We need a benchtop flow cytometer that samples microplates by itself, for screening labs that run the machines all day and pay for their own repairs. Someone, or the lab's plate robot, sets a standard 96- or 384-well plate (up to 0.2 kg) fully outside the cabinet on the left. The machine takes it in at 150 mm/s, shakes it at up to 3,000 rpm, moves between wells at up to 400 mm/s and sips without pausing the flow. It also needs five places for rinse and reference cartridges that it can tell are running low, and one 1.5 mL tube kept mixed at 2,500 rpm. Optically: 405, 488 and 640 nm lasers, six colours, forward and side scatter.

It gets 1,100 mm of bench width, 700 mm of depth and 750 mm of height when shut; the liquid bottles may stand outside that space. Four people lift it, so keep it under 110 kg dry with empty bottles. The supply is 230 V at 250 W, through a standard IEC 60320 C14 inlet, in rooms up to 28 °C. Shut, it must be a Class 1 laser product, and it must meet IEC 61010-1. A 200 mL leak from the sheath or cleaning lines must stay inside and stop the pumps. The lab's own technician should change the sample pump's regular wear part in five minutes without tools, and reach the fluidics without moving the machine.

We'll make 150 a year. Aim for €30,000 build cost and no more than €60,000 for all tooling. We're a sheet-metal and machining shop: large moulds are out, and final assembly is two people with hand tools.

# The design

**What the brief fixes**

A standard plate is 127.76 x 85.48 mm. Its outer 384-well centres span 103.5 x 67.5 mm, and the probe must also reach five cartridges and a tube. At 3,000 rpm on a 1 mm throw, acceleration is 314² x 0.001 = 99 m/s², so a 0.2 kg plate pulls with 20 N. That load sizes the grip, the balance and the shuttle's hold. The 110 kg limit and the tooling sum settle most materials.

**Move the probe, not the plate**

A fixed probe would need the plate to sweep about 231 x 153 mm, and the cartridges would still need an axis of their own. I move the probe instead. The plate makes one straight trip of 246 mm on a shuttle, whose rail projects 195 mm to the left. Outside, the plate's near edge stands 30 mm clear of the rim on the door, so a robot can come from above.

A gantry would need a second rail at the front, across the door. I use a cantilever that comes forward through a slot in the back wall. The sideways axis, its belt and its motor stay dry behind that wall. Travels are 157 mm sideways, 193 mm fore and aft and 85 mm vertically. The end dock and the tube lie 5 mm inside the sideways limits.

**The arm and its drives**

The arm is a 44 x 60 mm aluminium extrusion, 451 mm long. Milling it from bar would cut away about 65% of the metal, so a die is the cheaper way. With about 1.4 kg on it 395 mm out, and a second moment near 466,000 mm⁴, it bends 14 x 395³ / (3 x 69,000 x 466,000) = 0.01 mm. Twist is the weaker direction, because the belt slot opens the section. The root plate and end cap tie its ends, but probe position over the full travel must be measured.

Each belt axis has a 0.42 N m stepper on a 20-tooth pulley, 40 mm a turn, rated at 26 N at speed. The arm and column weigh an estimated 3.4 kg: 26 / 3.4 = 7.6 m/s², which reaches 400 mm/s in 0.05 s. A lead screw that moves 10 mm a turn gives the vertical axis 20 N. The probe sits in a sprung holder that yields 3 mm, and a sensor sees it lift when it touches a well's bottom.

**Shaking without walking**

One motor eccentric drives the deck, and three idle cranks keep it square; with the motor's crank alone, the deck would turn about its pin. Four cranks never match exactly, so the idlers' deck bearings sit in rubber sleeves. Two corner jaws, one fixed and one sliding, hold the plate with 29 N against the 20 N above. A lever opens the sliding one by hand, and a servo cam opens it for a robot.

The counterweight balances the deck with an 80 g plate. A 200 g plate leaves 0.12 kg x 99 m/s² = 12 N turning, against the shuttle's 26 N. The shuttle's yoke is a tube that runs round a fixed cover strip, so spills miss the rail.

**Cartridges that weigh themselves**

Each dock stands on its own 300 g load cell, so no level probe touches the liquid. Stops set at 0.3 mm catch the cell both ways when someone pushes too hard. The tube hangs in a spherical bearing, and a small motor swings its lower end at 2,500 rpm.

**A pump that never stops**

A syringe pump must stop to refill. I use a roller pump with twelve rollers, four on the tube at once over 120 degrees. It moves at most 0.196 mm² x 2π x 17.65 mm = 22 µL a turn. There is no valve between probe and flow cell to hold back sample. A sprung clamp follows tube wear; with its knurled screw out, it swings 45 degrees clear.

**One spot, three colours, six detectors**

A detector row for each laser would triple the costliest bought parts. I focus the three beams 40 µm apart in one flow cell. At 18 mL/min through a 0.25 mm square channel, the liquid moves at 4.8 m/s on average and the cells in its middle up to twice as fast, so the flashes come 4 to 8 µs apart and one row of six photomultipliers and a side-scatter diode serves all three. A second diode takes forward scatter.

The bench is a 450 x 380 x 20 mm aluminium plate on three posts with rubber isolators. It weighs about 9 kg. Steel of the same thickness would add nearly 18 kg and take the machine to about 115 kg, over the limit. A foam-sealed shroud encloses the beams, and a switch under its cover breaks laser power.

**Keeping wet and hot apart**

The sheath and waste pumps, filter and valves stand on pads in a milled tray, so no screw pierces its floor. The tray holds about 0.3 L, 16 minutes of sheath flow. Sensors in it and in the sample pump's pan stop all pumps. A leak at the flow cell would wet the optical bench first, where no sensor sits. So a gutter, 6 mm wide and 4 mm deep, is milled round the cell, its objective and the scatter block, and drips beside the tray's sensor. Its drain is two 5 mm bores that meet at a right angle, so no ray passes straight through. With 16 mm of fall it carries about 0.6 x 19.6 mm² x 560 mm/s = 6.6 mL/s, and the sheath pump gives at most 2.5. Bottles stand outside in their own station, with foot valves against siphoning.

Two fans draw from the instrument bay through a duct. At half their free flow, 87 m³/h together, 250 W warms the air by about 9 K. The mains supplies lie under a screwed, earthed hood.

**What 150 a year pays for**

The frame's uprights are laser-cut aluminium plate, 8 mm thick and tapped in their edges. The two that carry the sampler are squared once and then dowelled, so the frame needs no casting pattern. The metal covers are 3 mm sheet, most of them bent. The roof and lid need double curves; moulds that size would use up the tooling budget, so they are vacuum-formed ABS. The moulds go to small parts: docks at 750 a year, mirror holders at 1,050, and the rinse housing. One-off shapes such as the probe's cover are sintered nylon.

Motors, rails, lasers, detectors, sheath and waste pumps, valves and supplies are bought. A hanging cable loop follows the sideways axis, a flat cable rolls inside the arm, and the shaker's lead runs in a chain.

**Building and opening it**

The plinth comes first, then shuttle, shaker, deck and rinse station. The sampler is built aside and slid into the back wall's slot before the bulkhead closes it. Supplies, fluidics, optical bench and pump follow, then door, remaining panels, lid and bottle station. For service the lid lifts 70 degrees; two thumb screws and two magnets then release the front panel.

**Check against the brief**

- Space: met, rear plugs aside. It is 985 mm wide over the couplings, about 1,025 with the harness bend, 618 deep over the stop button and 660 high. That leaves 82 mm of depth for the mains and data plugs, whose bends have to be checked against it. The open lid reaches about 1,070 mm, so no shelf may hang over it. With the bottle station behind, the whole takes about 1,000 mm of depth.
- Mass: met, at an estimated 97 kg with empty bottles.
- Plates and reach: met; every 384-well centre has at least 5 mm of travel to spare.
- Speeds of 400 and 150 mm/s and 3,000 rpm: met by drive rating, though moves under about 21 mm, such as those between neighbouring wells, end before the arm reaches 400 mm/s. The tube's 2,500 rpm isn't shown: its motor gives 2 mN m, and the drag of the lined spherical bearing has still to be worked out against that. Shaking a 0.2 kg plate is to be tested for noise and creep.
- Cartridges, low-level sensing, lasers and detectors: provided; weighing accuracy and optical sensitivity to be tested.
- Supply, 230 V and C14 inlet: met by rating. The 250 W: to be tested, since the two power supplies can together deliver 300 W. The loads that run at once must first be added up, with the supplies' losses; if they pass 250 W, the motion board has to stagger them. Running at 28 °C: to be tested.
- Class 1 and IEC 61010-1: to be tested. The door's contacts stop the axes, the sample pump and the shaker, but the shuttle also travels outside the door, where its drive could push with up to 50 N. So a red stop button on the plinth's front drops two relays in series, either of which cuts power to all axes, the sample pump and the shaker. The motion board must also cap the shuttle's force while it travels, which isn't in the model yet; the level that is safe for a trapped finger is to be measured before release.
- Leak: over the tray, its volume meets 200 mL; stopping is to be tested. A leak at the flow cell reaches the same tray through the bench's gutter, whose drain carries 2.6 times what the sheath pump can give; that a leak from each joint there finds the gutter is to be tested. The pump's pan holds only about 30 mL, but lies under the sample line alone: at 22 µL a turn and at most one turn a second, 1.3 mL a minute, it would take 23 minutes to fill, and its sensor should trip long before. Outside the cabinet, a cut sheath or cleaning tube loses only what it holds: it is under suction, and a full bottle, whose top is 292 mm above the bench top, presses with at most 29 mbar on a foot valve that opens at 50. The waste tube there is under pressure and not covered, so for it the need is missed. Before release it needs a tight outer hose that holds 200 mL, with a sensor that stops the pumps. The hose's bore and way, its seals at both ends and the sensor's place have still to be worked out, and the model doesn't have them.
- Wear part of the sample pump, its tube: tool-free at the clamp; five minutes to be tested. Fluidics access from the front: met.
- Sipping without a pause: the pump has no refill stop; how much its rollers make the flow pulse is to be measured. Running all day: not shown; the lives of pump tube, belts and shaker bearings need working out, then an endurance run.
- 150 a year, assembled by two people with hand tools: the processes suit it, but that pair would have to finish about three machines a week, and their hours aren't added up yet. The €30,000 and €60,000: not costed; parts, labour and every mould and die must be priced before release. Formed covers, cut-plate frame, shared detectors and few small moulds serve both sums.

design.py (build123d, millimetres) builds the pieces and their assembly, and ends with product, the parts list, where each made piece names the folder of its shop programs. Its other words: bodies: what moves as one, the first standing still; joins: how the copies of a body hold; joints: a tree, each at 0 in the pose drawn; stops: copies that meet at the end of a range; loops: pins that close a linkage; couples: gears, screws, belts and cables; followers: pushed along until they touch; springs: their two ends; cables: drawn only; order: each copy with the way it comes from, and how far; show: about six seconds of the product at work; yearly: how many are made in a year; spec: the ratings, loads, sizes and flows of such a product; drives: what moves each axis; tools: tool points with their payload; tolerances: datums, sizes and fits that matter, by piece. Part 1 of 6:

FILE: design.py
"""Benchtop flow cytometer with a three-axis plate sampler, shuttle, shaker and rinse station.

x runs from the rear to the front, y from the left side to the right; the shuttle's rail projects toward -y.
"""
import contextlib
import math

from build123d import *


X, Y, Z = Vector(1, 0, 0), Vector(0, 1, 0), Vector(0, 0, 1)
CUT = Mode.SUBTRACT
PITCH = {1.6: 0.35, 2: 0.4, 2.5: 0.45, 3: 0.5, 4: 0.7, 5: 0.8, 6: 1, 8: 1.25, 10: 1.5}
CLEAR = {1.6: 1.8, 2: 2.4, 2.5: 2.9, 3: 3.4, 4: 4.5, 5: 5.5, 6: 6.6}
CLINCH_HOLE, GROMMET_HOLE = 5.4, 12  # self-clinching nut M4; rubber grommet 12 x 8


def grid(xs, ys, zs):
    return [(x, y, z) for x in xs for y in ys for z in zs]


def square(side, z=0):
    return grid((-side / 2, side / 2), (-side / 2, side / 2), [z])


def polar(radius, angle, z=0):
    return (radius * math.cos(math.radians(angle)), radius * math.sin(math.radians(angle)), z)


def moved(points, way, by):
    return [Vector(p) + way * by for p in points]


def frame(origin, x_dir=X, z_dir=Z):
    return Location(Plane(origin, x_dir, z_dir))


def within(place, points):
    return [(place * Pos(Vector(p))).position for p in points]


# Cabinet
DEPTH, LENGTH, HEIGHT, SHOULDER = 595, 780, 660, 445
CORNER_R, EDGE_R, BEND_R = 165, 9, 7  # the door's corner, the other corners, the outside of hidden bends
SHEET, GAP = 3, 1.5
SEAM = 235  # between door and front panel, and between roof and lid
WRAP = 18  # how far a panel turns round a corner
CORNER_X = DEPTH - CORNER_R
PLINTH_LOW, BASE_TOP, PLINTH_STEP, DECK_TOP, DECK_T = 26, 38, 54, 98, 5
BASE_T, DECK_LOW = BASE_TOP - PLINTH_LOW, DECK_TOP - DECK_T
RAIL_REAR, RAIL_OUT, NOSE_R, NOSE_SEAM = 318, 195, 10, 172
FRONT_STEP = [(245, DECK_TOP, 12), (297, PLINTH_STEP, 12)]
REAR_STEP = [(593, DECK_TOP, 12), (645, PLINTH_STEP, 12)]
ROOF_LINE = [(343, HEIGHT, 110), (599, SHOULDER, 80)]
BAND, CAP_WALL, CAP_DRAFT, CAP_LIP, CAP_R, TRIM_LAP = 30, 3, 1.5, 0.3, 5, 10
STRIPE_TOP, STRIPE_LOW = 618, 403  # the stripe's lower edge on the roof and on the shoulder
STRIPE_LINE = [(296, STRIPE_TOP, 80), (552, STRIPE_LOW, 80)]
LID_SEAM = [(256, 503, 30), (412, 370, 30)]
DOOR_LEFT, DOOR_LOW, DOOR_TOP, DOOR_T = 324, 103, 613, 6
DOOR_NOTCH, SHADE_LOW, SHADE_TOP = 216, 498, 598
NOTCH_END, NOTCH_R, LIP_W, LIP_T = CORNER_X - 2, 12, 7, 6
DOOR_GRIP = [(DOOR_LEFT, 472), (356, 450, 10), (356, 372, 10), (DOOR_LEFT, 350)]
DOOR_PIVOT, DOOR_OPEN = (DEPTH - DOOR_T / 2, 227), 100
PIVOT_T, PIVOT_D, PIVOT_GRIP, SHOE_LONG, SHOE_HALF, SHOE_FLOOR, SHOE_CHEEK = 3, 6, 4, 55, 5.5, 6, 8
HEEL_LONG, HEEL_ANGLE, HEEL_ROOM = 35, 145, 15  # each shoe's heel swings behind the liner, and meets a block 27 to 35 from the pin
END_PLAY = {1: 0, -1: 1.2}  # the door stands on the lower plate; the room under the upper one takes 0.6 of the frame's scatter and 20 K of warmth
LID_PIVOT, LID_OPEN, LID_HINGES = (SEAM + 22, HEIGHT - 8), 70, (140, 455)  # under the lid, whose edge dips below the roof's
LID_FINGERS, FINGER_W, FINGER_LONG = (202, 393), 55, 36  # they end the swing in slots of the ceiling
STAY_X, STAY_T, STAY_TOP, STAY_FOOT = 300, 10, (350, 615), (410, 403)  # a gas spring and the hinges balance the lid's 6 N m
STAY_LONG, STAY_STROKE, STAY_SHUT, STAY_RISE = 365, 150, math.dist(STAY_TOP, STAY_FOOT), 9
STAY = frame((STAY_X, *STAY_TOP), Vector(0, *STAY_FOOT) - Vector(0, *STAY_TOP), X)
STAY_ARM_SCREWS = grid([STAY_X - STAY_T / 2], (258, 286), [631])
LID_RIBS, RIB_T, RIB_DEEP, RIB_SCREWS = (80, DEPTH - 80), 8, 21, (258, 292)  # the lid lies on two ribs, which carry its weight into the rail
VENT_FIELDS = [(200, 505, 9, 14), (178, 368, 7, 13)]  # middle y and z, rows, holes a row
VENT_PITCH, VENT_HOLE, VENT_LEAN = 12, 7, 13
DUCT_X, DUCT_Z, DUCT_T, BLANK_T = 47, (310, 575), 1.5, 0.5  # both fans draw from a duct that opens only into the instrument bay
DUCT_POSTS, DUCT_WAY = grid([DUCT_X + 8], (130, 220), (355, 465)), (20, 111, DUCT_Z[0])
INLET_AT, DATA_AT, BUTTON_AT, STOP_BUTTON_AT = (SHEET, 675, 178), (SHEET, 625, 172), (DEPTH, 232, 63), (DEPTH, 190, 66)
INLET_WINDOW, INLET_LAP = (600, 725, 141, 217), 12  # both lie in a plate behind a window of the rear panel
INLET_SCREWS = grid([0], (INLET_WINDOW[0] - INLET_LAP / 2, INLET_WINDOW[1] + INLET_LAP / 2), (INLET_WINDOW[2] + 4, INLET_WINDOW[3] - 4))
COUPLINGS, STATION_SOCKET = grid((425, 450, 475, 500), [LENGTH], [160]), (350, LENGTH, 160)
COUPLING_LONG = 26  # its barb ends over the drip tray
FEET = [(50, 80, PLINTH_LOW), (520, 75, PLINTH_LOW), (545, 640, PLINTH_LOW), (50, 680, PLINTH_LOW)]

# Frame
PLATE, BOSS = 8, 10
LEFT_Y, BULKHEAD_Y, RIGHT_Y = SHEET + BOSS, 327, LENGTH - SHEET - BOSS - PLATE
LEFT_IN, BULKHEAD_OUT = LEFT_Y + PLATE, BULKHEAD_Y + PLATE
FRAME_FRONT, RIGHT_TOP = DEPTH - SHEET - BOSS, 433
CEILING, CEILING_T, BACK_X, POST_Y = STRIPE_TOP, 6, 160, 212
HINGE_DROP, HINGE_FOOT = LID_PIVOT[1] - CEILING - CEILING_T, 6
SLOT_LEFT, SLOT_LOW, SLOT_TOP = 118, 345, 428
PASS_AT, ACCESS_AT, ACCESS_SIZE = (392, BULKHEAD_Y, 477), (398, 386), (144, 120)
CHANNEL_END = 245
WALL_WAYS, STATUS_WAY = [(BACK_X, 60, 606)], (572, 270, DECK_TOP)
FRONT_RAILS, FRONT_RAIL_SIZE = (80, 345), (12, 30)
FOOT_SCREWS = {"left": grid((40, 160, 280), [LEFT_Y + 4], [BASE_TOP]), "middle": grid((40, 200, 380, 550), [BULKHEAD_Y + 4], [BASE_TOP]),
               "right": grid((40, 300, 550), [RIGHT_Y + 4], [BASE_TOP])}
TOP_SCREWS = {"left": grid((40, 280), [LEFT_Y + 4], [CEILING]), "middle": grid((40, 300, 550), [BULKHEAD_Y + 4], [CEILING])}
FOOT_PINS, PIN_HOLE, PIN_LONG = {"left": grid((60, 260), [LEFT_Y + 4], [BASE_TOP]), "middle": grid((180, 530), [BULKHEAD_Y + 4], [BASE_TOP])}, 3.98, 20  # reamed through both plates once the frame is square
REAR_SCREWS = {"left": grid([SHEET], [LEFT_Y + 4], (150, 360, 570)), "middle": grid([SHEET], [BULKHEAD_Y + 4], (150, 430)),
               "right": grid([SHEET], [RIGHT_Y + 4], (110, 330))}
WALL_SCREWS = {side: grid([BACK_X - 17], [y], (130, 300, 470, 590)) for side, y in (("left", LEFT_IN), ("middle", BULKHEAD_Y))}
LINER_SCREWS = grid([FRAME_FRONT], [BULKHEAD_Y + 4], (130, 300, 560))
RAIL_SCREWS = {side: grid([FRAME_FRONT - 6], [y], [z + k for z in FRONT_RAILS for k in (-8, 8)]) for side, y in (("middle", BULKHEAD_OUT), ("right", RIGHT_Y))}
LEFT_BOSSES, RIGHT_BOSSES = grid((40, 290), [SHEET], (140, 590)), grid((50, 540), [LENGTH - SHEET], (100, 380))
FRONT_BOSSES = grid([DEPTH - SHEET], (420, 725), [FRONT_RAILS[1]])  # with the lid up, two thumb screws free the front panel, and open the fluidics bay
FRONT_MAGNETS = grid([DEPTH - SHEET], (350, 700), [FRONT_RAILS[0]])
ACCESS_SCREWS = grid((ACCESS_AT[0] - 64, ACCESS_AT[0] + 64), [BULKHEAD_Y], (ACCESS_AT[1] - 52, ACCESS_AT[1] + 52))
DECK_POSTS = [(x, y, BASE_TOP) for x, y in ((180, 45), (300, 45), (180, 305), (300, 305), (565, 150), (560, 312))]
ROOF_POSTS = [(x, y, CEILING + CEILING_T) for x, y in ((200, 60), (500, 80), (300, 190))]
PIVOT_HOLES = grid([-15], (-63, -3), [0])
PIVOT_SCREWS = within(Pos(*DOOR_PIVOT, DECK_TOP), PIVOT_HOLES)
LAMP_SCREWS, CATCH_SCREWS = grid((260, 440), [110], [CEILING]), grid((334, 356), [20], [CEILING])
STATUS_SCREWS, STATUS_LEAD = grid([570], [POST_Y], (177, 193)), (570, POST_Y, 185)
STAY_FOOT_SCREWS = grid([STAY_X - STAY_T / 2], [BULKHEAD_Y], (STAY_FOOT[1] - 11, STAY_FOOT[1] + 11))
LID_BUFFERS = grid((100, 495), [RIGHT_Y + 4], [RIGHT_TOP])
EARTH_STUDS = {"Inlet": frame((25, 735, BASE_TOP), polar(1, -60)), "Rear": frame((60, 748, BASE_TOP), -X),
               "Right": frame((130, 715, BASE_TOP), Y), "Front": frame((579, 745, BASE_TOP), -Y), "Hood": frame((170, 750, BASE_TOP), -Y),
               "Plate": frame((95, 722, BASE_TOP), -X)}  # each on a bare pad
EARTH_BOSSES = {"Rear": ((SHEET, 748, 130), X), "Right": ((130, LENGTH - SHEET, 180), -Y), "Front": ((DEPTH - SHEET, 701, 180), -X),
                "Plate": ((2 * SHEET, 712, 165), X)}

# Belt drives: GT2 on 20 teeth, 40 mm a turn
BELT_IN, BELT_BACK, BELT_TIP, BELT_W, BELT_RISE = 6.11, 6.75, 5.36, 6, 26.75
BELT_OUT, ROLLER_D, ROLLER_AT, BRACKET_T = 16, 10, 32, 2  # motor face to belt, and the guide roller's size and place
MOTOR_SIDE, MOTOR_LONG, MOTOR_HOLES, MOTOR_PILOT = 42, 54, square(31), 22  # NEMA 17
MOTOR_FOOT, IDLER_FOOT = grid((-18, 16), [12], [0]), grid((-8, 8), [14], [0])
CLAMP_SCREWS, CLAMP_T, BELT_SQUEEZE, BELT_TAKE_UP = grid((-6, 6), [7.5], [0]), 3, 0.3, 2
RAILS = {15: dict(w=15, h=10, pitch=40, seat=5.5, screw=10, top=16, wide=32, long=59, holes=(25, 25), deep=4),
         12: dict(w=12, h=8, pitch=25, seat=3.5, screw=8, top=13, wide=27, long=45, holes=(20, 20), deep=3.5),
         9: dict(w=9, h=6.5, pitch=20, seat=3, screw=6, top=10, wide=20, long=29, holes=(10, 15), deep=3)}
STOP_D, STOP_LONG, STOP_BLOCK = 8, 6, (10, 30, 12)  # a belt axis ends on two rubber buffers in a block, which give 2.5 under a full-speed run
STOP_SCREWS, STOP_BUFFERS = grid([STOP_BLOCK[0] / 2], (-4.5, 4.5), [0]), grid([0], (-10.5, 10.5), [7.5])
RAIL_PIN_DEEP = 5  # the long rails are laid against two dowels

# Sampler
PROBE_AT, ARM_Y, ARM_Z = (413, 185), 282, 379
X_RANGE, Y_RANGE, Z_RANGE, YIELD = (-139, 18), (-155, 38), (-70, 15), 3
X_SEAT, X_BAR = 70, (15, 130)
X_FRAME = frame((X_SEAT, ARM_Y - 45, ARM_Z), -Y, X)
X_DRIVE = dict(size=15, span=(-X_RANGE[1], -X_RANGE[0]), motor=191, idler=-69, belt=-46, home=(-X_RANGE[0], 21))
X_BAR_SCREWS = {side: grid([X_SEAT - X_BAR[0] / 2], [y], (ARM_Z - 19, ARM_Z + 81)) for side, y in (("left", LEFT_IN), ("middle", BULKHEAD_Y))}
X_BAR_PINS = {side: grid([X_SEAT - X_BAR[0] / 2], [y], (ARM_Z - 4, ARM_Z + 66)) for side, y in (("left", LEFT_IN), ("middle", BULKHEAD_Y))}
X_PLATE_T, X_CLAMP = 10, frame((-10, X_DRIVE["belt"], 20))
ARM_W, ARM_H, ARM_WALL, ARM_BACK, ARM_SLOT, ARM_LONG, ARM_CAP = 44, 60, 3, 6, 24, 451, 8
ARM = Pos(X_SEAT + 16 + X_PLATE_T, ARM_Y - ARM_W / 2, ARM_Z)  # the root of the slotted face
ARM_PORTS = grid([0], (7, ARM_W - 7), (-23, 23))
ARM_MOTOR, ARM_IDLER, ARM_SLIDER, TONGUE, HEEL_T = 31, 435, 357, 19, 4
ARM_WAYS = grid([52], [ARM_W / 2], (ARM_H / 2, -ARM_H / 2))  # for the home switch's lead and the column's cable
CAP_SCREWS, DRAW_SCREW = grid([ARM_LONG], [ARM_W - 7], (-23, 23)), (ARM_LONG + ARM_CAP, ARM_W / 2, 0)  # the middle screw draws the idler's slide, and tensions the belt
Y_FRAME = frame((ARM_SLIDER, ARM_W - ARM_BACK, 0), X, -Y)
SLIDER_LONG, SLIDER_BACK, EAR_SCREWS, EAR_HALF = 64, 5, grid((-28, 28), [-1], [0]), 9  # the belt goes in over the ears
Y_HOME, Y_HOME_T, BOSS_LOW = (ARM_SLIDER + Y_RANGE[0] - 8, 35.5, ARM_H / 2), 4.7, 19  # the switch hangs over the carriage's steel flank, and trips 8 before the stop
SLIDER_LOW, FLEX_SIZE, FLEX_T = -14.5, (20, 15, 3), 0.3  # the column's circuits run in a flat cable, whose bend rolls along the beam's floor
FLEX_FIXED, FLEX_MOVING = (290, ARM_W / 2, ARM_WALL - ARM_H / 2), (0, ARM_W / 2, SLIDER_LOW - FLEX_SIZE[2])
COLUMN_D, COLUMN_W, COLUMN_H, COLUMN_FOOT, Z_SEAT = 44, 48, 385, 5, 37
COLUMN = Pos(PROBE_AT[0] + 18, PROBE_AT[1] + 23, 208)  # its rear left lower corner
COLUMN_AXIS, COLUMN_PORTS = (18, 20), [(38, 6, 0), (6, 42, 0)]
COLUMN_SCREWS, COLUMN_LEADS = grid((15, 29), [COLUMN_W], (156, 186)), (COLUMN_D / 2, COLUMN_W, 162.5)
LEAD_BUSH = (7, 8)  # diameter and length: it lines the leads' way through Z mount and column
TUBE_GUIDE = COLUMN * frame((12, 16, COLUMN_H + 2), Y)
Z_LEVEL, Z_MOTOR_LEVEL, Z_PLATE_T, Z_SCREW_LONG, Z_LEAD = 100, 190, 9.5, 176, 10
Z_FRAME = frame((Z_SEAT, COLUMN_AXIS[1], Z_LEVEL), Z, -X)
Z_PLATE_SCREWS, Z_HOME = grid((11, 23), [3], [Z_MOTOR_LEVEL - 4]), (Z_SEAT, 35, 115)
Z_BLOCK_REAR, COLUMN_WAY, LEVEL_PLUG, LEAD_CLIP = 10, (COLUMN_AXIS[0], COLUMN_W, 275), (38.5, 0, 240), (COLUMN_D, 34, 289)
VALVE_SOCKET, COLUMN_BLANK = (LEVEL_PLUG[0], 0, 150), (23, 0, 33)  # for accessories; a cap and a set screw close them
HEAD = Pos(*PROBE_AT, 288)  # on the probe's axis, under the head block
HEAD_SCREWS, HEAD_CAP_SCREWS, HEAD_H = grid([15], [43], (12, 28)), grid((-6.5, 6.5), [9], [36]), 36
COVER_SCREW, COVER_WAY, PROBE_TIP, SENSOR_AT = (-10, 17, 14), (7, 40, 60), -93, (0, 5.4, 9.8)
COLLAR_TOP, KEY_AT, KEY_FLOOR, KEYWAY = 15, (15, 0, 13), 3.75, 3.1  # a dowel in a keyway holds the probe holder while its nut is turned

# Shuttle and shaker
SHUTTLE_X, SHUTTLE_Y, SHUTTLE_TRAVEL, OVERTRAVEL = (RAIL_REAR + CORNER_X) / 2, -100, 246, 5  # from station to station, and on to each buffer
SHUTTLE = frame((SHUTTLE_X, SHUTTLE_Y, BASE_TOP), Y, Z)
SHUTTLE_DRIVE = dict(size=15, span=(-OVERTRAVEL, SHUTTLE_TRAVEL + OVERTRAVEL), motor=392, idler=-68, belt=-24, home=(20, 21))
SHUTTLE_CLAMP = frame((0, SHUTTLE_DRIVE["belt"], 20), -X)
YOKE_SIZE, YOKE_WALL = (100, 40, 60), 4
STRIP_W, STRIP_Z = 76, 83
STRIP_POSTS = grid((SHUTTLE_X - 29, SHUTTLE_X - 6), (-178, 228), [BASE_TOP])
SHAKER = Pos(SHUTTLE_X, SHUTTLE_Y, BASE_TOP + RAILS[15]["top"] + YOKE_SIZE[1])
SHAKER_W, SHAKER_L, SHAKER_FLOOR, SHAKER_TOP, SHAKER_ROOF, THROW = 99, 142, 4, 41, 28, 1
TABLE_W, TABLE_L, TABLE_LOW, TABLE_TOP, JAW_T = 96, 139, 43, 55, 3
SHAKER_LAMP, SHAKER_LEAD, SHAKER_WELL = (SHAKER_W / 2, -46, 18), (-43.2, 42, 0), SHAKER_ROOF + 5.5
WEIGHT_R, WEIGHT_LOW, WEIGHT_TOP, CRANK_SCREW = 28, 34, 39, 42  # it balances the table with a plate of 80 g
YOKE_SCREWS, SHAKER_SCREWS = grid((-35, 35), (-18, 18), [0]), grid((-42, 42), (-63, 63), [0])
SHAKER_MOTOR_SCREWS = [polar(11, a, SHAKER_ROOF) for a in (90, 210, 330)]
IDLERS, CRANK_LOW, CRANK_TOP = [(-28, -34), (38, -16), (8, 46)], SHAKER_TOP - 10, 44  # three idle cranks keep the table square
PLATE_SIZE = (85.48, 127.76)  # microplate, ANSI/SLAS 1-2004
JAW_FLOOR = TABLE_TOP - JAW_T - 0.15
JAW = Pos(PLATE_SIZE[0] / 2, -PLATE_SIZE[1] / 2, JAW_FLOOR) * Rot(0, 0, -45)  # at the plate's corner, x outward
FAR_JAW, FAR_JAW_SEAT = Rot(0, 0, 180) * JAW, 5.3
JAW_PINS, JAW_TRAVEL, JAW_TONGUE, JAW_BACK = grid([-9.4], (-11, 11), [JAW_T]), 5, 46, -14.6  # a plate holds the jaw 0.9 off its stop
JAW_POST, JAW_SPRING_D, JAW_SPRING_LONG, JAW_POCKET = -30, 6.7, 28, 7.2  # 29 N on the plate, 40 N when open
JAW_SPRING = JAW * frame((JAW_POST + 2, 0, -JAW_POCKET / 2), Z, X)
LEVER = JAW * Pos(JAW_POST - 5, 14.5, -JAW_T - 0.15)  # it runs under the jaw's tongue, and pushes the jaw's post
LEVER_LONG, LEVER_SWING = 65, 18
CAM_R, CAM_THROW, CAM_TOP, POST_HEAD = 7, 3.5, 42.3, 7  # half a turn of the cam opens the jaw of the parked table, for a plate robot
CAM = Pos(0, 0, SHAKER_ROOF - JAW_FLOOR) * JAW * Pos(JAW_POST - (POST_HEAD / 2 + THROW + 0.3 + CAM_R - CAM_THROW), 0, 0)
CAM_LOW, CAM_SCREW, SERVO_SCREWS = SHAKER_WELL + 0.5, 36.5, grid([0], (-7.5, 7.5), [0])
CHAIN_X, CHAIN_R, CHAIN_SCREWS = SHUTTLE_X + SHAKER_LEAD[0], 29, grid((5, 15), [0], [0])  # the shaker's lead runs in a cable chain, which lies on the base
CHAIN_ENDS = {"shuttle": frame((CHAIN_X, SHUTTLE_Y + 10, BASE_TOP + RAILS[15]["top"]), Y, -Z), "frame": frame((CHAIN_X - 2 * CHAIN_R, 24, BASE_TOP), Y)}
BEARING_LOW, BEARING_TOP = 45, 50  # the table lies on its bearings' outer rings
TABLE = SHAKER * Pos(THROW, 0)

# Rinse station
RINSE = Pos(447, 146, DECK_TOP)  # under the middle probe opening; the last dock and the vortexer each lie 5 inside the X buffers
DOCK_PITCH, RINSE_H, RINSE_FRONT, RINSE_HALF, TOWER_HALF, TOWER_W, RINSE_LOW = 26, 77, 98, 80, 119, 18, 40
ROOF_TOP, ROOF_HALF = RINSE_H + 4, 76  # the roof over the docks stands above the tower's ends
DOCKS = [(k - 2) * DOCK_PITCH for k in range(5)]
DOCK_FLOOR, DOCK_TOP, DOCK_REAR, DOCK_FRONT = 28, 72, -13, 84
DOCK_ROOM, RINSE_WALL, MOULD_DRAFT = 2.5 * DOCK_PITCH + 1.5, 2.4, 0.6
CELL_FOOT, CELL_TOP, CELL_LOW = grid((71, 78), [0], [0]), grid((34, 41), [0], [26]), 6
RINSE_SCREWS, RINSE_FOOT = grid((40, 80), (-75.5, 75.5), [0]), grid((40, 80), [RINSE_HALF + 7], [0])
CELL_STOPS, CELL_KEEPERS, CELL_PLAY = grid([42], DOCKS, [0]), grid([34], DOCKS, [0]), 0.3  # at overload a set screw catches each cell downward, and a loose-headed screw upward and sideways
CELL_SHIFT = 0.6  # cross slots let each cell be aimed, with a 1 mm comb between the docks and its keeper centred
CELL_UNDER = moved(CELL_FOOT + [(CELL_KEEPERS[0][0], 0, 0)], Z, CELL_LOW)
RINSE_BOARD_AT, RINSE_BOARD, RINSE_LEAD = (6, 0, 8), (38, 140), (0, 95, 0)
VORTEX = Pos(0, -95, 0)
VORTEX_POSTS, VORTEX_THROW, VORTEX_BALL, VORTEX_TIP, VORTEX_PLATE = square(23, 3), 1.5, 66, 37.3, 23
VORTEX_MOTOR_SCREWS = grid((-4.5, 4.5), [0], [0])
VORTEX_TILT = math.degrees(math.atan2(VORTEX_THROW, VORTEX_BALL - VORTEX_TIP))
VORTEX_AXIS = Z.rotate(Axis.Y, -VORTEX_TILT)

# Sample pump
PUMP = frame((470, BULKHEAD_OUT + 50, 480), Y, X)
PUMP_FOOT, PUMP_SCREWS = grid([-50], (-44, 48), [18]), [(-27, -21, 0), (27, -21, 0), (0, 31, 0)]
TUBE_CLAMP_PIVOT, TUBE_CLAMP_T = (-26, 10, 16), 13.8  # with its screw out, the clamp swings 45 degrees off the tube
CLAMP_LUG, LUG_SIZE, EAR_GAP, EAR_T = (30, 10, 23), (10, 11, 12), 1, 10  # the clamp's ear floats over the lug, and only the tube carries it
CLAMP_SPRING_D, CLAMP_SPRING_WIRE, CLAMP_SPRING_LONG = 8, 0.8, 12  # 10 N on the ear, 5 N on each of four rollers
CLAMP_SPRING = frame(Vector(CLAMP_LUG) + Y * (EAR_GAP + EAR_T), X, Y)
ROLLERS, ROLLER_CIRCLE, ROTOR_SCREWS, TUBE_LEVEL = 12, 15, grid([0], (-7, 7), [28]), 24
ROTOR_PILOT, ROTOR_PIN = 8, (-7, 0, 28)  # they centre and clock the cap
TUBE_R, TUBE_LEAVES, TUBE_FORK, TUBE_TAIL = ROLLER_CIRCLE + 2.65, 30, 18, 26
UNION_BARB, UNION_LONG, UNION_SOCKET = 4, 12, 6
PAN_X, PAN_Y, PAN_LOW, PAN_BACK = (464, 514), (BULKHEAD_OUT, 437), 398, 5  # it lies under the pump's tube, its unions and the lowest bends of both sample lines
PAN_SCREWS, PAN_LEAK_AT = grid((476, 502), [BULKHEAD_OUT], [PAN_LOW + 17]), (481, 390)

# Optical bench
BENCH = Pos(440, 545, 230)  # under the flow cell
BENCH_X, BENCH_Y, BENCH_T, BEAM, SHROUD_H, ISOLATOR = (-370, 80), (-185, 195), 20, 25, 75, 20
BENCH_POSTS, BENCH_SINK = [(-350, -155, 0), (50, -155, 0), (-145, 180, 0)], (11, 6)
LASERS, LASER_Y, LASER_SCREWS = (-300, -220, -140), -130, grid([0], (-25, 25), [0])
# Each beam, 1 across, is spread to 3 high by two cylinder lenses; one lens then focuses all three to 20 x 60 microns, 40 microns over each other
SPREADER_Y, LENS_Y, FOCUS_X, OBJECTIVE_Y = -76, -36, -100, 28.5
SPREADER_MOUNTS, LENS_MOUNTS = ([Pos(x, y) for x in LASERS] for y in (SPREADER_Y, LENS_Y))
MOUNT_SHOULDER, MOUNT_FOOT, MOUNT_SLOT, MOUNT_SCREW, MOUNT_PIN, FOCUS_TRAVEL = -2, 6, 4.1, (16, 4, 0), (16, -4, 0), 2.5  # a mount slides along its beam on pin and screw
COMBINER_T, DICHROIC_T = 3, 1


def plate_shift(thickness):
    """How far a silica plate at 45 degrees sets a beam aside."""
    inside = math.asin(math.sin(math.pi / 4) / 1.46)
    return round(thickness * math.sin(math.pi / 4 - inside) / math.cos(inside), 2)


# At the middle of each coated face, set off by the plates that its beam has still to pass
COMBINER_MOUNTS = [Pos(x, k * plate_shift(COMBINER_T)) * Rot(0, 0, 45) for x, k in zip(LASERS, (2, 1, 0))]
MIRROR_SCREW, MIRROR_PINS, MIRROR_ADJUSTERS = (0, 26, 0), grid((-9, 9), [26], [0]), [(17, 7, 41), (-17, 7, 8)]
FOCUS_MOUNT, OBJECTIVE_MOUNT = Pos(FOCUS_X, 0) * Rot(0, 0, -90), Pos(0, OBJECTIVE_Y) * Rot(0, 0, 180)
MOUNTS = [*SPREADER_MOUNTS, *LENS_MOUNTS, FOCUS_MOUNT, OBJECTIVE_MOUNT]
# The beams spread 0.3 degrees sideways and end on an upright blade, which shadows 0.8 degrees; the diode sees out to 8, through a 488/10 filter
SCATTER_X, BLOCKER_X, BLOCKER_T, BLOCKER_W, SCATTER_FILTER_X, FILTER_T = (20, 50), 28, 0.5, 0.8, 37, 2
SCATTER_PIVOT, SCATTER_STEER, SCATTER_SCREW = (45, 0, 0), (26, 0, 0), (40, -16, 0)  # two set screws on the front dowel swing the blade 0.45 a turn
CELL_POSTS, CELL_SIDE, CELL_LONG, CELL_BASE, CELL_CAP, CELL_SPIGOT = [(-10, 10, 0), (10, -10, 0)], 4.25, 12.7, 17, (33, 44), 6
CELL_GAP, SEAL_D, SEAL_ROOM, SHEATH_PORT = 0.1, 3.8, 0.8, (0, -14, 12.5)  # the glass touches only its O-rings, and squeezes them by a fifth
PORT_THREAD, LONG_PORT_THREAD, FERRULE, SAMPLE_NECK = 6.5, 12, 2.5, 18
PORTS, DICHROIC_Y, BLOCK_X, BLOCK_Y, BLOCK_H = [-35 * k for k in range(7)], 62, (-239, 29), (43, 90), 44
DICHROIC_SLOTS = [Pos(x, DICHROIC_Y - max(k - 1, 0) * plate_shift(DICHROIC_T)) * Rot(0, 0, -45 if k else 135) for k, x in enumerate(PORTS)]
PORT_MOUTHS, PORT_D, PORT_SEAL_D, PORT_SEAL_DEEP = grid(PORTS, [BLOCK_Y[1]], [BEAM]), 10, 20, 2  # a filter shuts each port; a foam ring presses it home, and seals the detector
HOLDER_SEAT, HOLDER_TOP, HOLDER_PEGS, PEG_PLAY = BLOCK_H - 5, BLOCK_H - 2, {4: -12.5, 3: 12}, 0.04  # pegs of two sizes clock and key each holder
HOLDER_RECESS, PAD_T = (PORTS[-1] - 18, 18, 45.5, 79), 3
BLOCK_SCREWS, BLOCK_LID_SCREWS = [(-228, 55, 0), (18, 82, 0)], grid((BLOCK_X[0] + 5.5, BLOCK_X[1] - 5.5), (52, 82), [BLOCK_H])
DETECTOR_SCREWS = grid([0], (12, 48), [0])
GROOVE_LAND, GROOVE_W, GROOVE_DEEP = 2, 6, 5  # the shroud's wall stands in this groove, between two foam seals
GROOVE_MIDDLE = GROOVE_LAND + GROOVE_W / 2
GUTTER, GUTTER_W, GUTTER_DEEP = (-36, 66, -38, 46), 6, 4  # round flow cell, objective and scatter block
DRAIN_D, DRAIN_KNEE = 5, (46, -35, -(BENCH_T + GUTTER_DEEP) / 2)  # two slanting bores meet here, so that no ray passes straight through; they drip beside the tray's leak sensor
SHROUD_T, SHROUD_SEAL, SHROUD_MIDDLE = 1.5, 2, Pos(sum(BENCH_X) / 2, sum(BENCH_Y) / 2)
SHROUD_POSTS = grid((-355, -85, 65), [-171], [0]) + grid((-355, -250, 65), [181], [0])
BENCH_WAYS = [(-260, -150, 0), (-180, -150, 0), (-100, -150, 0), (-60, 176, 0), (20, -60, 0), (55, 60, 0)]
SHROUD_SWITCH, SWITCH_SCREWS = Pos(55, 115), grid([0], (-16, 16), [0])

# Power module: two supplies on a tray, under a screwed hood
HOOD_X, HOOD_Y, HOOD_T, SUPPLY_FLOOR = (16, 260), (420, 685), 1.5, BASE_TOP + 4
HOOD_TOP, HOOD_POSTS = SUPPLY_FLOOR + 55 + HOOD_T, grid([147], (440, 640), [SUPPLY_FLOOR])
HOOD_EARTH, TRAY_EARTH = frame((170, 640, HOOD_TOP), Y), (147, 540, SUPPLY_FLOOR)
SUPPLIES = {"Motion supply": dict(at=(80, 535), size=(215, 115, 30), holes=grid((-75, 75), (-25, 25), [0]), screw=4, deep=4, washer="Toothed washer", ends=9, vents=(23, 12)),
            "Detector supply": dict(at=(205, 578), size=(129, 97, 30), holes=grid((-42, 42), (-38.5, 38.5), [0]), screw=3, deep=4, washer="Small washer", ends=7, vents=(12, 10))}
TERMINAL_PITCH, TERMINAL_STEP = 9.5, 17
HOOD_WAYS = {name: (x, 668) for name, x in (("motion", 63), ("valves", 82), ("mains 1", 120), ("detector", 198), ("mains 2", 236))}

# On the base plate: place, and half the distance of the two screws. All that is wet stands on pads in a drip tray
UNITS = {"Digitiser": ((330, 535), 60), "Sheath pump": ((452, 465), 25), "Waste trap": ((452, 565), 25), "Waste pump": ((452, 650), 25), "Damper": ((526, 455), 25),
         "Sheath filter": ((520, 685), 30)}
DRIP_X, DRIP_Y, DRIP_H, DRIP_FLOOR, DRIP_RIM, LEAK_AT = (414, 566), (422, RIGHT_Y - 1), 10, 2.5, 3, (486, 500)
WET_LEVEL = BASE_TOP + DRIP_H
AIR_INLETS = [(396, 410, y - 45, y + 45) for y in (420, 540, 660)] + [(x, x + 14, 348, 412) for x in range(296, 390, 24)]
MANIFOLD, MANIFOLD_SIZE, MANIFOLD_SCREWS = Pos(513, 565, WET_LEVEL), (44, 96, 22), grid([12], (-41, 41), [0])
VALVES, VALVE_PORTS, VALVE_SCREWS, GALLERY = [17 * (k - 1.5) for k in range(4)], (-3.5, 3.5), (-11.5, 11.5), 9
SHEATH_VALVE, PURGE_VALVE = VALVES[2:]  # the first two let in the service liquids
MANIFOLD_OUTLET, PURGE_OUTLET = grid(VALVE_PORTS[:1], (-MANIFOLD_SIZE[1] / 2, MANIFOLD_SIZE[1] / 2), [GALLERY])
LINE_D, SAMPLE_D, BARB_ROOT, BARB_LONG = 3.2, 1.59, 5, 7  # sheath, service and waste lines are tube 3.2 x 1.6, on barbs; the sample line is 1.59 x 0.25, in ferrules
PUMP_BARBS, CAPSULE_BARBS = grid((-9, 9), [0], [48]), [(-8, 0), (8, 0), (0, 10)]  # in, out, and the filter's vent or the trap's second inlet
CAPSULES = {"Damper": (40, 70, 2), "Waste trap": (40, 70, 3), "Sheath filter": (50, 100, 3)}  # diameter, height, barbs
CABLE_CLIPS = {"arm": frame((BACK_X - SHEET, 237, 170), Z, -X), "column": frame((BACK_X - SHEET, 219, 170), Z, -X), "tube": frame((PASS_AT[0], 300, CEILING), Y, -Z)}
ARM_CLIP = ARM * frame((26, 10, -ARM_H / 2), Y, -Z)
MOTION_BOARD_AT, MOTION_BOARD = (85, 175, BASE_TOP + 8), (110, 200)
MOTION_POSTS = [(39, 10.5), (-38, 2)]  # behind the middle plugs
VALVE_BOARD_SEAT, VALVE_BOARD_AT, VALVE_BOARD = frame((240, 378, BASE_TOP), Y), (0, 0, 8), (60, 90)  # on the dry side
MOTION_PLUGS = {"x": (47, -68), "y": (47, -34), "z": (47, 0), "shuttle": (47, 34), "pump": (47, 68), "power": (-25, 90), "link": (0, 92), "valves": (25, 92),
                "rinse": (-47, 66), "shaker": (-47, 42), "panel": (-47, 16), "homes": (-47, -12), "door": (-47, -40), "fans": (-47, -64), "stop": (-47, -82)}
VALVE_PLUGS = {**{name: (23, 12 * k - 30) for k, name in enumerate(("valve 1", "valve 2", "valve 3", "valve 4", "sheath", "waste"))},
               "power": (-22, -26), "link": (-23, 0), "sensors": (-23, 25)}
RINSE_PLUGS = {**{f"cell {k + 1}": (14, y) for k, y in enumerate(DOCKS)}, "link": (-14, 50), "vortexer": (-14, -52)}

# Bottle station
STATION = Pos(-194, 85, 0)
STATION_D, STATION_L, STATION_LOW, STATION_TOP, STATION_R, STATION_END, TRAY_T = 242, 260, 17, 130, 18, 8, 1.5
TIE_BARS = grid((-109.7, 109.7), [0], (28.3, 118.7))
STATION_FEET, TRAY_FLOOR = grid((-88, 88), (-112, 112), [STATION_LOW + 1]), STATION_LOW + 1 + TRAY_T
BOTTLES, SMALL_BOTTLES = grid([23], (-55, 55), [TRAY_FLOOR]), grid([-76], (-66, 66), [TRAY_FLOOR])
STATION_PORTS = grid([1 - STATION_D / 2], (-98, 20), [62])
BOTTLE_SIZE, SMALL_BOTTLE_SIZE, CAP_PORT = (148, 106, 272, 42), (44, 78, 235, 24), 44  # x, y, height, neck
FOOT_VALVE_TOP = 19  # over the bottle's underside


def board_holes(size, at=(0, 0, 0)):
    corners = [(u * (size[0] / 2 - 5), v * (size[1] / 2 - 5)) for u in (-1, 1) for v in (-1, 1)]
    return [(at[0] + x, at[1] + y, at[2]) for x, y in corners + (MOTION_POSTS if size == MOTION_BOARD else [])]


def unit_screws(name, z=0):
    return grid((-UNITS[name][1], UNITS[name][1]), [0], [z])


def unit_place(name):
    return Pos(*UNITS[name][0], BASE_TOP if name == "Digitiser" else WET_LEVEL)


def wet_screws():
    return [p for name in UNITS if name != "Digitiser" for p in within(unit_place(name), unit_screws(name))] + within(MANIFOLD, MANIFOLD_SCREWS)


def rinse_threads():
    """In the rinse station's base: the posts of vortexer and board, and the overload stops."""
    return [(x, y, 0) for x, y, _ in within(VORTEX, VORTEX_POSTS) + board_holes(RINSE_BOARD, RINSE_BOARD_AT) + CELL_STOPS]


def supply_place(supply, level=SUPPLY_FLOOR):
    return frame((*supply["at"], level), Y)


def supply_screws(supply):
    return within(supply_place(supply, BASE_TOP), supply["holes"])


def tube_tail(side, along, across=0):
    """A point by the pump tube, so far from where it leaves the rollers."""
    x, y, z = Vector(polar(TUBE_R + across, TUBE_LEAVES, TUBE_LEVEL)) + Vector(polar(along, TUBE_LEAVES - 90))
    return Vector(side * x, y, z)


def rail_ends(size, span):
    return span[0] - RAILS[size]["long"] / 2, span[1] + RAILS[size]["long"] / 2


def rail_holes(size, span):
    """Where the rail is screwed to its seat: size 15 at every hole, the others at both ends and at every second hole between."""
    start, end = rail_ends(size, span)
    pitch = RAILS[size]["pitch"]
    count = int((end - start - 10) // pitch) + 1
    return [((start + end) / 2 + (k - (count - 1) / 2) * pitch, 0, 0) for k in range(count) if size == 15 or k % 2 == 0 or k == count - 1]


def rail_pins(drive):
    return grid(drive["span"], [RAILS[drive["size"]]["w"] / 2 + 1.5], [0])


def stop_places(size, span):
    start, end = rail_ends(size, span)
    return [(start - STOP_D / 2, 0, 0), (end + STOP_D / 2, 0, 0)]


def stop_frames(size, span):
    """The faces of the two stop blocks, x away from the rail."""
    start, end = rail_ends(size, span)
    return [frame((start - STOP_LONG, 0, 0), -X), frame((end + STOP_LONG, 0, 0))]


def stop_holes(size, span):
    return [p for place in stop_frames(size, span) for p in within(place, STOP_SCREWS)]


def carriage_holes(size):
    along, across = RAILS[size]["holes"]
    return grid((-along / 2, along / 2), (-across / 2, across / 2), [RAILS[size]["top"]])


def drive_holes(drive):
    """The tapped holes of a belt axis in its seat: those for M3, and those for M4."""
    small = rail_holes(drive["size"], drive["span"]) + stop_holes(drive["size"], drive["span"]) + [(*drive["home"], 0)]
    return small, within(Pos(drive["motor"], drive["belt"]), MOTOR_FOOT) + within(Pos(drive["idler"], drive["belt"]), IDLER_FOOT)


# ---------------------------------------------------------------- features

def rounded_edges(points, closed=True):
    """The lines and arcs through corners (point, radius)."""
    count, runs = len(points), []
    for k, (here, radius) in enumerate(points):
        if not radius or not closed and k in (0, count - 1):
            runs.append((here, None, here))
            continue
        back, on = (points[k - 1][0] - here).normalized(), (points[(k + 1) % count][0] - here).normalized()
        half = math.acos(back.dot(on)) / 2
        reach = radius / math.tan(half)
        runs.append((here + back * reach, here + (back + on).normalized() * (radius / math.sin(half) - radius), here + on * reach))
    edges = []
    for k, (start, middle, end) in enumerate(runs):
        if middle is not None:
            edges.append(Edge.make_three_point_arc(start, middle, end))
        if (closed or k < count - 1) and (runs[(k + 1) % count][0] - end).length > 1e-6:
            edges.append(Edge.make_line(end, runs[(k + 1) % count][0]))
    return edges


def corners_at(axis, corners, level):
    lift = {"x": lambda u, v: Vector(level, u, v), "y": lambda u, v: Vector(u, level, v), "z": lambda u, v: Vector(u, v, level)}[axis]
    return [(lift(c[0], c[1]), c[2] if len(c) > 2 else 0) for c in corners]


def outline(axis, corners, level=0):
    """A sketch square to an axis, through corners (u, v) or (u, v, radius)."""
    return Face(Wire(rounded_edges(corners_at(axis, corners, level))))


def prism(axis, corners, start, end, mode=Mode.ADD):
    extrude(outline(axis, corners, start), end - start, {"x": X, "y": Y, "z": Z}[axis], mode=mode)


def drafted(corners, start, end, mode=Mode.ADD):
    """A prism along z that narrows from its start, as a mould wants it."""
    extrude(outline("z", corners, start), abs(end - start), Z if end > start else -Z, taper=MOULD_DRAFT, mode=mode)


def oblong(u0, u1, v0, v1, r=0):
    return [(u0, v0, r), (u1, v0, r), (u1, v1, r), (u0, v1, r)]


def block(x0, x1, y0, y1, z0, z1, r=0, mode=Mode.ADD):
    prism("z", oblong(x0, x1, y0, y1, r), z0, z1, mode)


def rod(d, at, way, length, mode=Mode.ADD):
    with Locations(Plane(Vector(at), z_dir=way)):
        Cylinder(d / 2, length, align=(Align.CENTER, Align.CENTER, Align.MIN), mode=mode)


def drill(d, points, way, depth):
    with Locations(*[Plane(Vector(p), z_dir=way) for p in points]):
        Cylinder(d / 2, depth, align=(Align.CENTER, Align.CENTER, Align.MIN), mode=CUT)


def tap(size, points, way, depth, beyond=None):
    """A blind thread, with the core hole that runs on under it."""
    drill(size, points, way, depth)
    drill(size - PITCH[size], points, way, depth + (beyond or 3 * PITCH[size]))


def countersink(size, points, way, depth):
    drill(CLEAR[size], points, way, depth)
    with Locations(*[Plane(Vector(p), z_dir=way) for p in points]):
        Cone(1.12 * size, CLEAR[size] / 2, 1.12 * size - CLEAR[size] / 2, align=(Align.CENTER, Align.CENTER, Align.MIN), mode=CUT)


def seat(d, points, way, depth, lead=0.5):
    """A bore for a fit, with its lead-in."""
    drill(d, points, way, depth)
    with Locations(*[Plane(Vector(p), z_dir=way) for p in points]):
        Cone(d / 2 + lead, d / 2, lead, align=(Align.CENTER, Align.CENTER, Align.MIN), mode=CUT)


def turned(profile, mode=Mode.ADD):
    """A profile of corners (radius, z), revolved about z."""
    revolve(outline("y", profile), Axis.Z, mode=mode)


def hexagon(across, z0, z1, mode=Mode.ADD, sides=6):
    prism("z", [polar(across / 2 / math.cos(math.pi / sides), (k + 0.5) * 360 / sides)[:2] for k in range(sides)], z0, z1, mode)


def beside(path, by):
    """An open path of corners, moved to its left; the radii follow."""
    points, out = [Vector(c[0], c[1]) for c in path], []
    for k, c in enumerate(path):
        before = (points[max(k, 1)] - points[max(k, 1) - 1]).normalized()
        after = (points[min(k + 1, len(path) - 1)] - points[min(k + 1, len(path) - 1) - 1]).normalized()
        at = points[k] + Z.cross(before + after) * (by / (1 + before.dot(after)))
        radius = c[2] - math.copysign(1, before.cross(after).Z) * by if len(c) > 2 and c[2] else 0
        out.append((at.X, at.Y, radius))
    return out


def bent(path, thickness):
    """The section of a bent sheet that lies to the left of the path."""
    return [*path, *beside(path, thickness)[::-1]]


def open_box(xs, ys, low, top, t=1.5, r=3):
    """A sheet with its four sides bent down."""
    (x0, x1), (y0, y1) = xs, ys
    prism("y", bent([(x1 + t, low), (x1 + t, top, r), (x0 - t, top, r), (x0 - t, low)], t), y0 + 1, y1 - 1)
    prism("x", bent([(y1 + 2, low), (y1 + 2, top, r), (y0 - 2, top, r), (y0 - 2, low)], t), x0 + r - t, x1 - r + t)


def level_ends(line, start=-10, end=LENGTH + 10):
    return [(start, line[0][1]), *line, (end, line[-1][1])]


def above(line, by=0):
    """All that lies over a line of the side view, moved up."""
    return [*beside(level_ends(line), by), (LENGTH + 10, 800), (-10, 800)]


def below(line, by=0):
    return [*beside(level_ends(line), by), (LENGTH + 10, 0), (-10, 0)]


# ---------------------------------------------------------------- plinth and frame

def make_base_plate():
    with BuildPart() as plate:
        prism("z", [(SHEET, SHEET, EDGE_R - SHEET), (RAIL_REAR + SHEET, SHEET, BEND_R), (RAIL_REAR + SHEET, SHEET - RAIL_OUT, NOSE_R - SHEET),
                    (CORNER_X - SHEET, SHEET - RAIL_OUT, NOSE_R - SHEET), (CORNER_X - SHEET, SHEET), (DEPTH - SHEET, SHEET, CORNER_R - SHEET),
                    (DEPTH - SHEET, LENGTH - SHEET, EDGE_R - SHEET), (SHEET, LENGTH - SHEET, EDGE_R - SHEET)], PLINTH_LOW, BASE_TOP)
        small, large = (within(SHUTTLE, holes) for holes in drive_holes(SHUTTLE_DRIVE))
        boards = moved(board_holes(MOTION_BOARD, MOTION_BOARD_AT) + within(VALVE_BOARD_SEAT, board_holes(VALVE_BOARD, VALVE_BOARD_AT)), Z, -8)
        drill(3, small + STRIP_POSTS + boards + within(CHAIN_ENDS["frame"], CHAIN_SCREWS), -Z, BASE_T)
        units = [(p.X, p.Y, BASE_TOP) for p in within(unit_place("Digitiser"), unit_screws("Digitiser")) + wet_screws()]
        drill(4, large + DECK_POSTS + units + [(x, y, BASE_TOP) for x, y, _ in HOOD_POSTS + [TRAY_EARTH]] + [stud.position for stud in EARTH_STUDS.values()], -Z, BASE_T)
        drill(8, FEET, Z, BASE_T)
        drill(BASE_T, [p for supply in SUPPLIES.values() for p in supply_screws(supply)], -Z, BASE_T)  # room for the heads under the supply tray
        drill(CLEAR[4], sum(FOOT_SCREWS.values(), []), -Z, BASE_T)
        drill(PIN_HOLE, sum(FOOT_PINS.values(), []), -Z, BASE_T)
        drill(2.98, within(SHUTTLE, rail_pins(SHUTTLE_DRIVE)), -Z, BASE_T)
        drill(CLEAR[6], [(p.X, p.Y, BASE_TOP) for p in within(BENCH, BENCH_POSTS)], -Z, BASE_T)
        for x0, x1, y0, y1 in AIR_INLETS:
            block(x0, x1, y0, y1, PLINTH_LOW, BASE_TOP, (x1 - x0) / 2, CUT)
    return plate.part


def make_front_skirt():
    with BuildPart() as skirt:
        prism("z", bent([(CORNER_X - SHEET, 0), (DEPTH, 0, CORNER_R), (DEPTH, LENGTH, EDGE_R), (WRAP + 2, LENGTH)], SHEET), PLINTH_LOW, DECK_TOP)
        prism("x", above(FRONT_STEP), 0, DEPTH, CUT)
        drill(16.2, [BUTTON_AT, STOP_BUTTON_AT], -X, SHEET)
    return skirt.part


def make_rear_skirt():
    with BuildPart() as skirt:
        prism("z", bent([(WRAP + 2, LENGTH), (0, LENGTH, EDGE_R), (0, 0, EDGE_R), (RAIL_REAR, 0, BEND_R - SHEET), (RAIL_REAR, -NOSE_SEAM)], SHEET), PLINTH_LOW, DECK_TOP)
        prism("x", above(REAR_STEP), 0, DEPTH, CUT)
    return skirt.part


def make_rail_nose():
    with BuildPart() as nose:
        prism("z", bent([(RAIL_REAR, -NOSE_SEAM), (RAIL_REAR, -RAIL_OUT, NOSE_R), (CORNER_X, -RAIL_OUT, NOSE_R), (CORNER_X, 0)], SHEET), PLINTH_LOW, DECK_TOP)
    return nose.part


def make_deck():
    edge = SHEET + 0.3
    with BuildPart() as deck:
        prism("z", [(BACK_X, LEFT_IN + 0.3), (RAIL_REAR + SHEET, LEFT_IN + 0.3), (RAIL_REAR + SHEET, CHANNEL_END, 4), (CORNER_X - SHEET, CHANNEL_END, 4), (CORNER_X - SHEET, edge),
                    (DEPTH - edge, edge, CORNER_R - edge), (DEPTH - edge, BULKHEAD_Y - 0.3), (BACK_X, BULKHEAD_Y - 0.3)], DECK_LOW, DECK_TOP)
        countersink(4, moved(DECK_POSTS, Z, DECK_TOP - BASE_TOP), -Z, DECK_T)
        drill(7, within(RINSE, RINSE_SCREWS + rinse_threads()), -Z, DECK_T)  # room for heads and studs under the rinse station
        for x, y, _ in within(RINSE, CELL_KEEPERS):
            block(x - 3.5, x + 11.5, y - 3.5, y + 3.5, DECK_LOW, DECK_TOP, 3.5, CUT)
        for x, y, _ in within(RINSE, grid([CELL_FOOT[0][0]], DOCKS, [0])):
            block(x - 4, x + 11, y - 4, y + 4, DECK_LOW, DECK_TOP, 4, CUT)
        drill(4, within(RINSE, RINSE_FOOT), -Z, DECK_T)
        drill(4, PIVOT_SCREWS, -Z, DECK_T)
        drill(20, within(RINSE, [RINSE_LEAD]), -Z, DECK_T)
        drill(GROMMET_HOLE, [STATUS_WAY], -Z, DECK_T)
    return deck.part


def frame_screw_holes(side, inner, way):
    """The holes that the three upright plates have in common; way leads through the plate from its inner face."""
    tap(4, FOOT_SCREWS[side], Z, 10)
    tap(4, REAR_SCREWS[side], X, 9)
    if side in TOP_SCREWS:
        tap(4, TOP_SCREWS[side], -Z, 12)
        drill(CLEAR[4], WALL_SCREWS[side] + X_BAR_SCREWS[side], way, PLATE)
        drill(PIN_HOLE, X_BAR_PINS[side], way, PLATE)
        drill(PIN_HOLE, FOOT_PINS[side], Z, PIN_LONG - BASE_T + 2)
    if side in RAIL_SCREWS:
        drill(CLEAR[4], [(x, inner, z) for x, _, z in RAIL_SCREWS[side]], way, PLATE)


def make_left_frame():
    with BuildPart() as plate:
        block(SHEET, RAIL_REAR, LEFT_Y, LEFT_IN, BASE_TOP, CEILING)
        frame_screw_holes("left", LEFT_IN, -Y)
        drill(CLEAR[4], moved(LEFT_BOSSES, Y, BOSS), Y, PLATE)
    return plate.part

def make_bulkhead():
    with BuildPart() as plate:
        prism("y", [(SHEET, BASE_TOP), (FRAME_FRONT, BASE_TOP), (FRAME_FRONT, CEILING), (PLATE, CEILING), (PLATE, 575, 2), (SHEET, 575)], BULKHEAD_Y, BULKHEAD_OUT)
        prism("y", oblong(60, 145, 58, 105, 10), BULKHEAD_Y, BULKHEAD_OUT, CUT)  # cable way
        prism("y", oblong(18, DUCT_X - 3, DUCT_Z[0] + 5, DUCT_Z[1] - 5, 6), BULKHEAD_Y, BULKHEAD_OUT, CUT)  # air way to the fans
        prism("y", oblong(ACCESS_AT[0] - 52, ACCESS_AT[0] + 52, ACCESS_AT[1] - 42, ACCESS_AT[1] + 42, 10), BULKHEAD_Y, BULKHEAD_OUT, CUT)
        frame_screw_holes("middle", BULKHEAD_Y, Y)
        tap(4, LINER_SCREWS, -X, 9)
        drill(3, ACCESS_SCREWS, Y, PLATE)
        drill(4, within(PUMP, PUMP_FOOT), -Y, PLATE)
        tap(3, PAN_SCREWS, -Y, 5.8, 0.9)
        drill(20, [PASS_AT], Y, PLATE)
        countersink(4, STAY_FOOT_SCREWS, Y, PLATE)
    return plate.part


def make_right_frame():
    with BuildPart() as plate:
        prism("y", [(SHEET, BASE_TOP), (FRAME_FRONT, BASE_TOP), (FRAME_FRONT, RIGHT_TOP), (PLATE, RIGHT_TOP), (PLATE, 398, 2), (SHEET, 398)], RIGHT_Y, RIGHT_Y + PLATE)
        prism("y", oblong(80, 515, 115, 340, 20), RIGHT_Y, RIGHT_Y + PLATE, CUT)
        frame_screw_holes("right", RIGHT_Y, Y)
        drill(CLEAR[4], moved(RIGHT_BOSSES, Y, -BOSS), -Y, PLATE)
        tap(3, LID_BUFFERS, -Z, 6)
    return plate.part


def make_front_rail():
    deep, high = FRONT_RAIL_SIZE
    with BuildPart() as rail:
        block(FRAME_FRONT - deep, FRAME_FRONT, BULKHEAD_OUT, RIGHT_Y, -high / 2, high / 2)
        for side, way in (("middle", Y), ("right", -Y)):
            tap(4, moved(RAIL_SCREWS[side][:2], Z, -FRONT_RAILS[0]), way, 10)
        drill(CLEAR[4], [(FRAME_FRONT, y, 0) for _, y, _ in FRONT_BOSSES], -X, deep)
    return rail.part


def hinge_screws(side):
    """On the underside of a lid hinge's leaf: side -1 is the ceiling's, 1 the lid's."""
    return grid((-12, 12), [17 * side], [-4 if side > 0 else -HINGE_DROP])


def make_ceiling():
    edge = 2 * SHEET + 0.5
    with BuildPart() as plate:
        prism("z", [(edge, edge, 3), (DEPTH - edge, edge, CORNER_R - edge), (DEPTH - edge, BULKHEAD_OUT + 6, 3), (edge, BULKHEAD_OUT + 6, 3)], CEILING, CEILING + CEILING_T)
        drill(CLEAR[4], sum(TOP_SCREWS.values(), []) + moved(ROOF_POSTS, Z, -CEILING_T), Z, CEILING_T)
        drill(CLEAR[3], LAMP_SCREWS + CATCH_SCREWS, Z, CEILING_T)
        drill(4, moved(PIVOT_SCREWS, Z, CEILING - DECK_TOP), Z, CEILING_T)
        drill(4, [(x + u, LID_PIVOT[0] + v, CEILING) for x in LID_HINGES for u, v, _ in hinge_screws(-1)], Z, CEILING_T)
        end = LID_PIVOT[0] - round(HINGE_DROP / math.tan(math.radians(LID_OPEN)), 1)
        for x in LID_FINGERS:
            block(x - FINGER_W / 2 - 4, x + FINGER_W / 2 + 4, end - 16, end, CEILING, CEILING + CEILING_T, 3, CUT)
    return plate.part


def make_back_wall():
    with BuildPart() as wall:
        prism("z", bent([(BACK_X - 25, LEFT_IN), (BACK_X, LEFT_IN, BEND_R), (BACK_X, BULKHEAD_Y, BEND_R), (BACK_X - 25, BULKHEAD_Y)], SHEET), DECK_TOP, CEILING)
        prism("x", oblong(SLOT_LEFT, LENGTH, SLOT_LOW, SLOT_TOP, 2), 0, BACK_X, CUT)
        drill(CLINCH_HOLE, WALL_SCREWS["left"], Y, SHEET)
        drill(CLINCH_HOLE, WALL_SCREWS["middle"], -Y, SHEET)
        drill(GROMMET_HOLE, WALL_WAYS, -X, SHEET)  # lamp and door leads
    return wall.part


def make_front_liner():
    front = FRAME_FRONT + SHEET
    with BuildPart() as liner:
        prism("z", bent([(front - 23, POST_Y), (front, POST_Y, BEND_R), (front, BULKHEAD_OUT + 4)], SHEET), DECK_TOP, CEILING)
        for low in (DECK_TOP, CEILING - HEEL_ROOM):
            block(DEPTH - 40, DEPTH, POST_Y, DOOR_PIVOT[1] + 25, low, low + HEEL_ROOM, mode=CUT)
        drill(CLEAR[4], LINER_SCREWS, X, SHEET)
        drill(CLEAR[3], STATUS_SCREWS, Y, SHEET)
        drill(7, [STATUS_LEAD], Y, SHEET)
    return liner.part


def make_access_plate():
    with BuildPart() as plate:
        prism("y", oblong(-ACCESS_SIZE[0] / 2, ACCESS_SIZE[0] / 2, -ACCESS_SIZE[1] / 2, ACCESS_SIZE[1] / 2, 4), -1.5, 0)
        drill(CLEAR[3], [(x - ACCESS_AT[0], 0, z - ACCESS_AT[1]) for x, _, z in ACCESS_SCREWS], -Y, 1.5)
    return plate.part


def make_status_housing():
    with BuildPart() as housing:
        prism("x", oblong(POST_Y - 32, POST_Y, 170, 200, 3), 564, 588)
        block(580, 588, POST_Y - 16, POST_Y - 1.5, 172, 198, mode=CUT)
        block(566, 580, POST_Y - 30, POST_Y - 10, 180, 190, mode=CUT)
        drill(2.3, STATUS_SCREWS, -Y, 9)
        rod(6.6, STATUS_LEAD, Y, SHEET + 1)  # lines the hole in the liner
        drill(4.2, moved([STATUS_LEAD], Y, SHEET + 1), -Y, SHEET + 13)
    return housing.part


def make_supply_tray():
    with BuildPart() as tray:
        block(*HOOD_X, *HOOD_Y, BASE_TOP, SUPPLY_FLOOR, 4)
        for supply in SUPPLIES.values():
            drill(CLEAR[supply["screw"]], supply_screws(supply), Z, SUPPLY_FLOOR - BASE_TOP)
        drill(CLEAR[4], HOOD_POSTS + [TRAY_EARTH], -Z, SUPPLY_FLOOR - BASE_TOP)
    return tray.part


def make_supply_hood():
    with BuildPart() as hood:
        open_box(HOOD_X, HOOD_Y, SUPPLY_FLOOR + 1, HOOD_TOP, HOOD_T)
        for k in range(14):  # vents, away from the terminals
            block(32 + 16 * k, 36 + 16 * k, 460, 560, HOOD_TOP - HOOD_T, HOOD_TOP, 2, CUT)
        drill(GROMMET_HOLE, [(x, y, HOOD_TOP) for x, y in HOOD_WAYS.values()], -Z, HOOD_T)
        drill(CLEAR[4], [(x, y, HOOD_TOP) for x, y, _ in HOOD_POSTS] + [HOOD_EARTH.position], -Z, HOOD_T)
    return hood.part


# ---------------------------------------------------------------- covers

def make_left_panel():
    with BuildPart() as panel:
        prism("z", bent([(WRAP + 1, 0), (DOOR_LEFT - 2, 0, BEND_R), (DOOR_LEFT - 2, LEFT_IN)], SHEET), DECK_TOP + GAP, STRIPE_TOP - 0.5)
    return panel.part


def fan_screws(field):
    return [(0, field[0] + u, field[1] + v) for u, v, _ in square(82.5)]


def vent_holes():
    """Two leaning fields of round holes, less those that a screw head would cover."""
    holes = [(0, y + (k - (count - 1) / 2) * VENT_PITCH - (row - (rows - 1) / 2) * VENT_LEAN, z + (row - (rows - 1) / 2) * VENT_PITCH)
             for y, z, rows, count in VENT_FIELDS for row in range(rows) for k in range(count)]
    return [h for h in holes if all(math.dist(h, s) > 10 for field in VENT_FIELDS for s in fan_screws(field))]
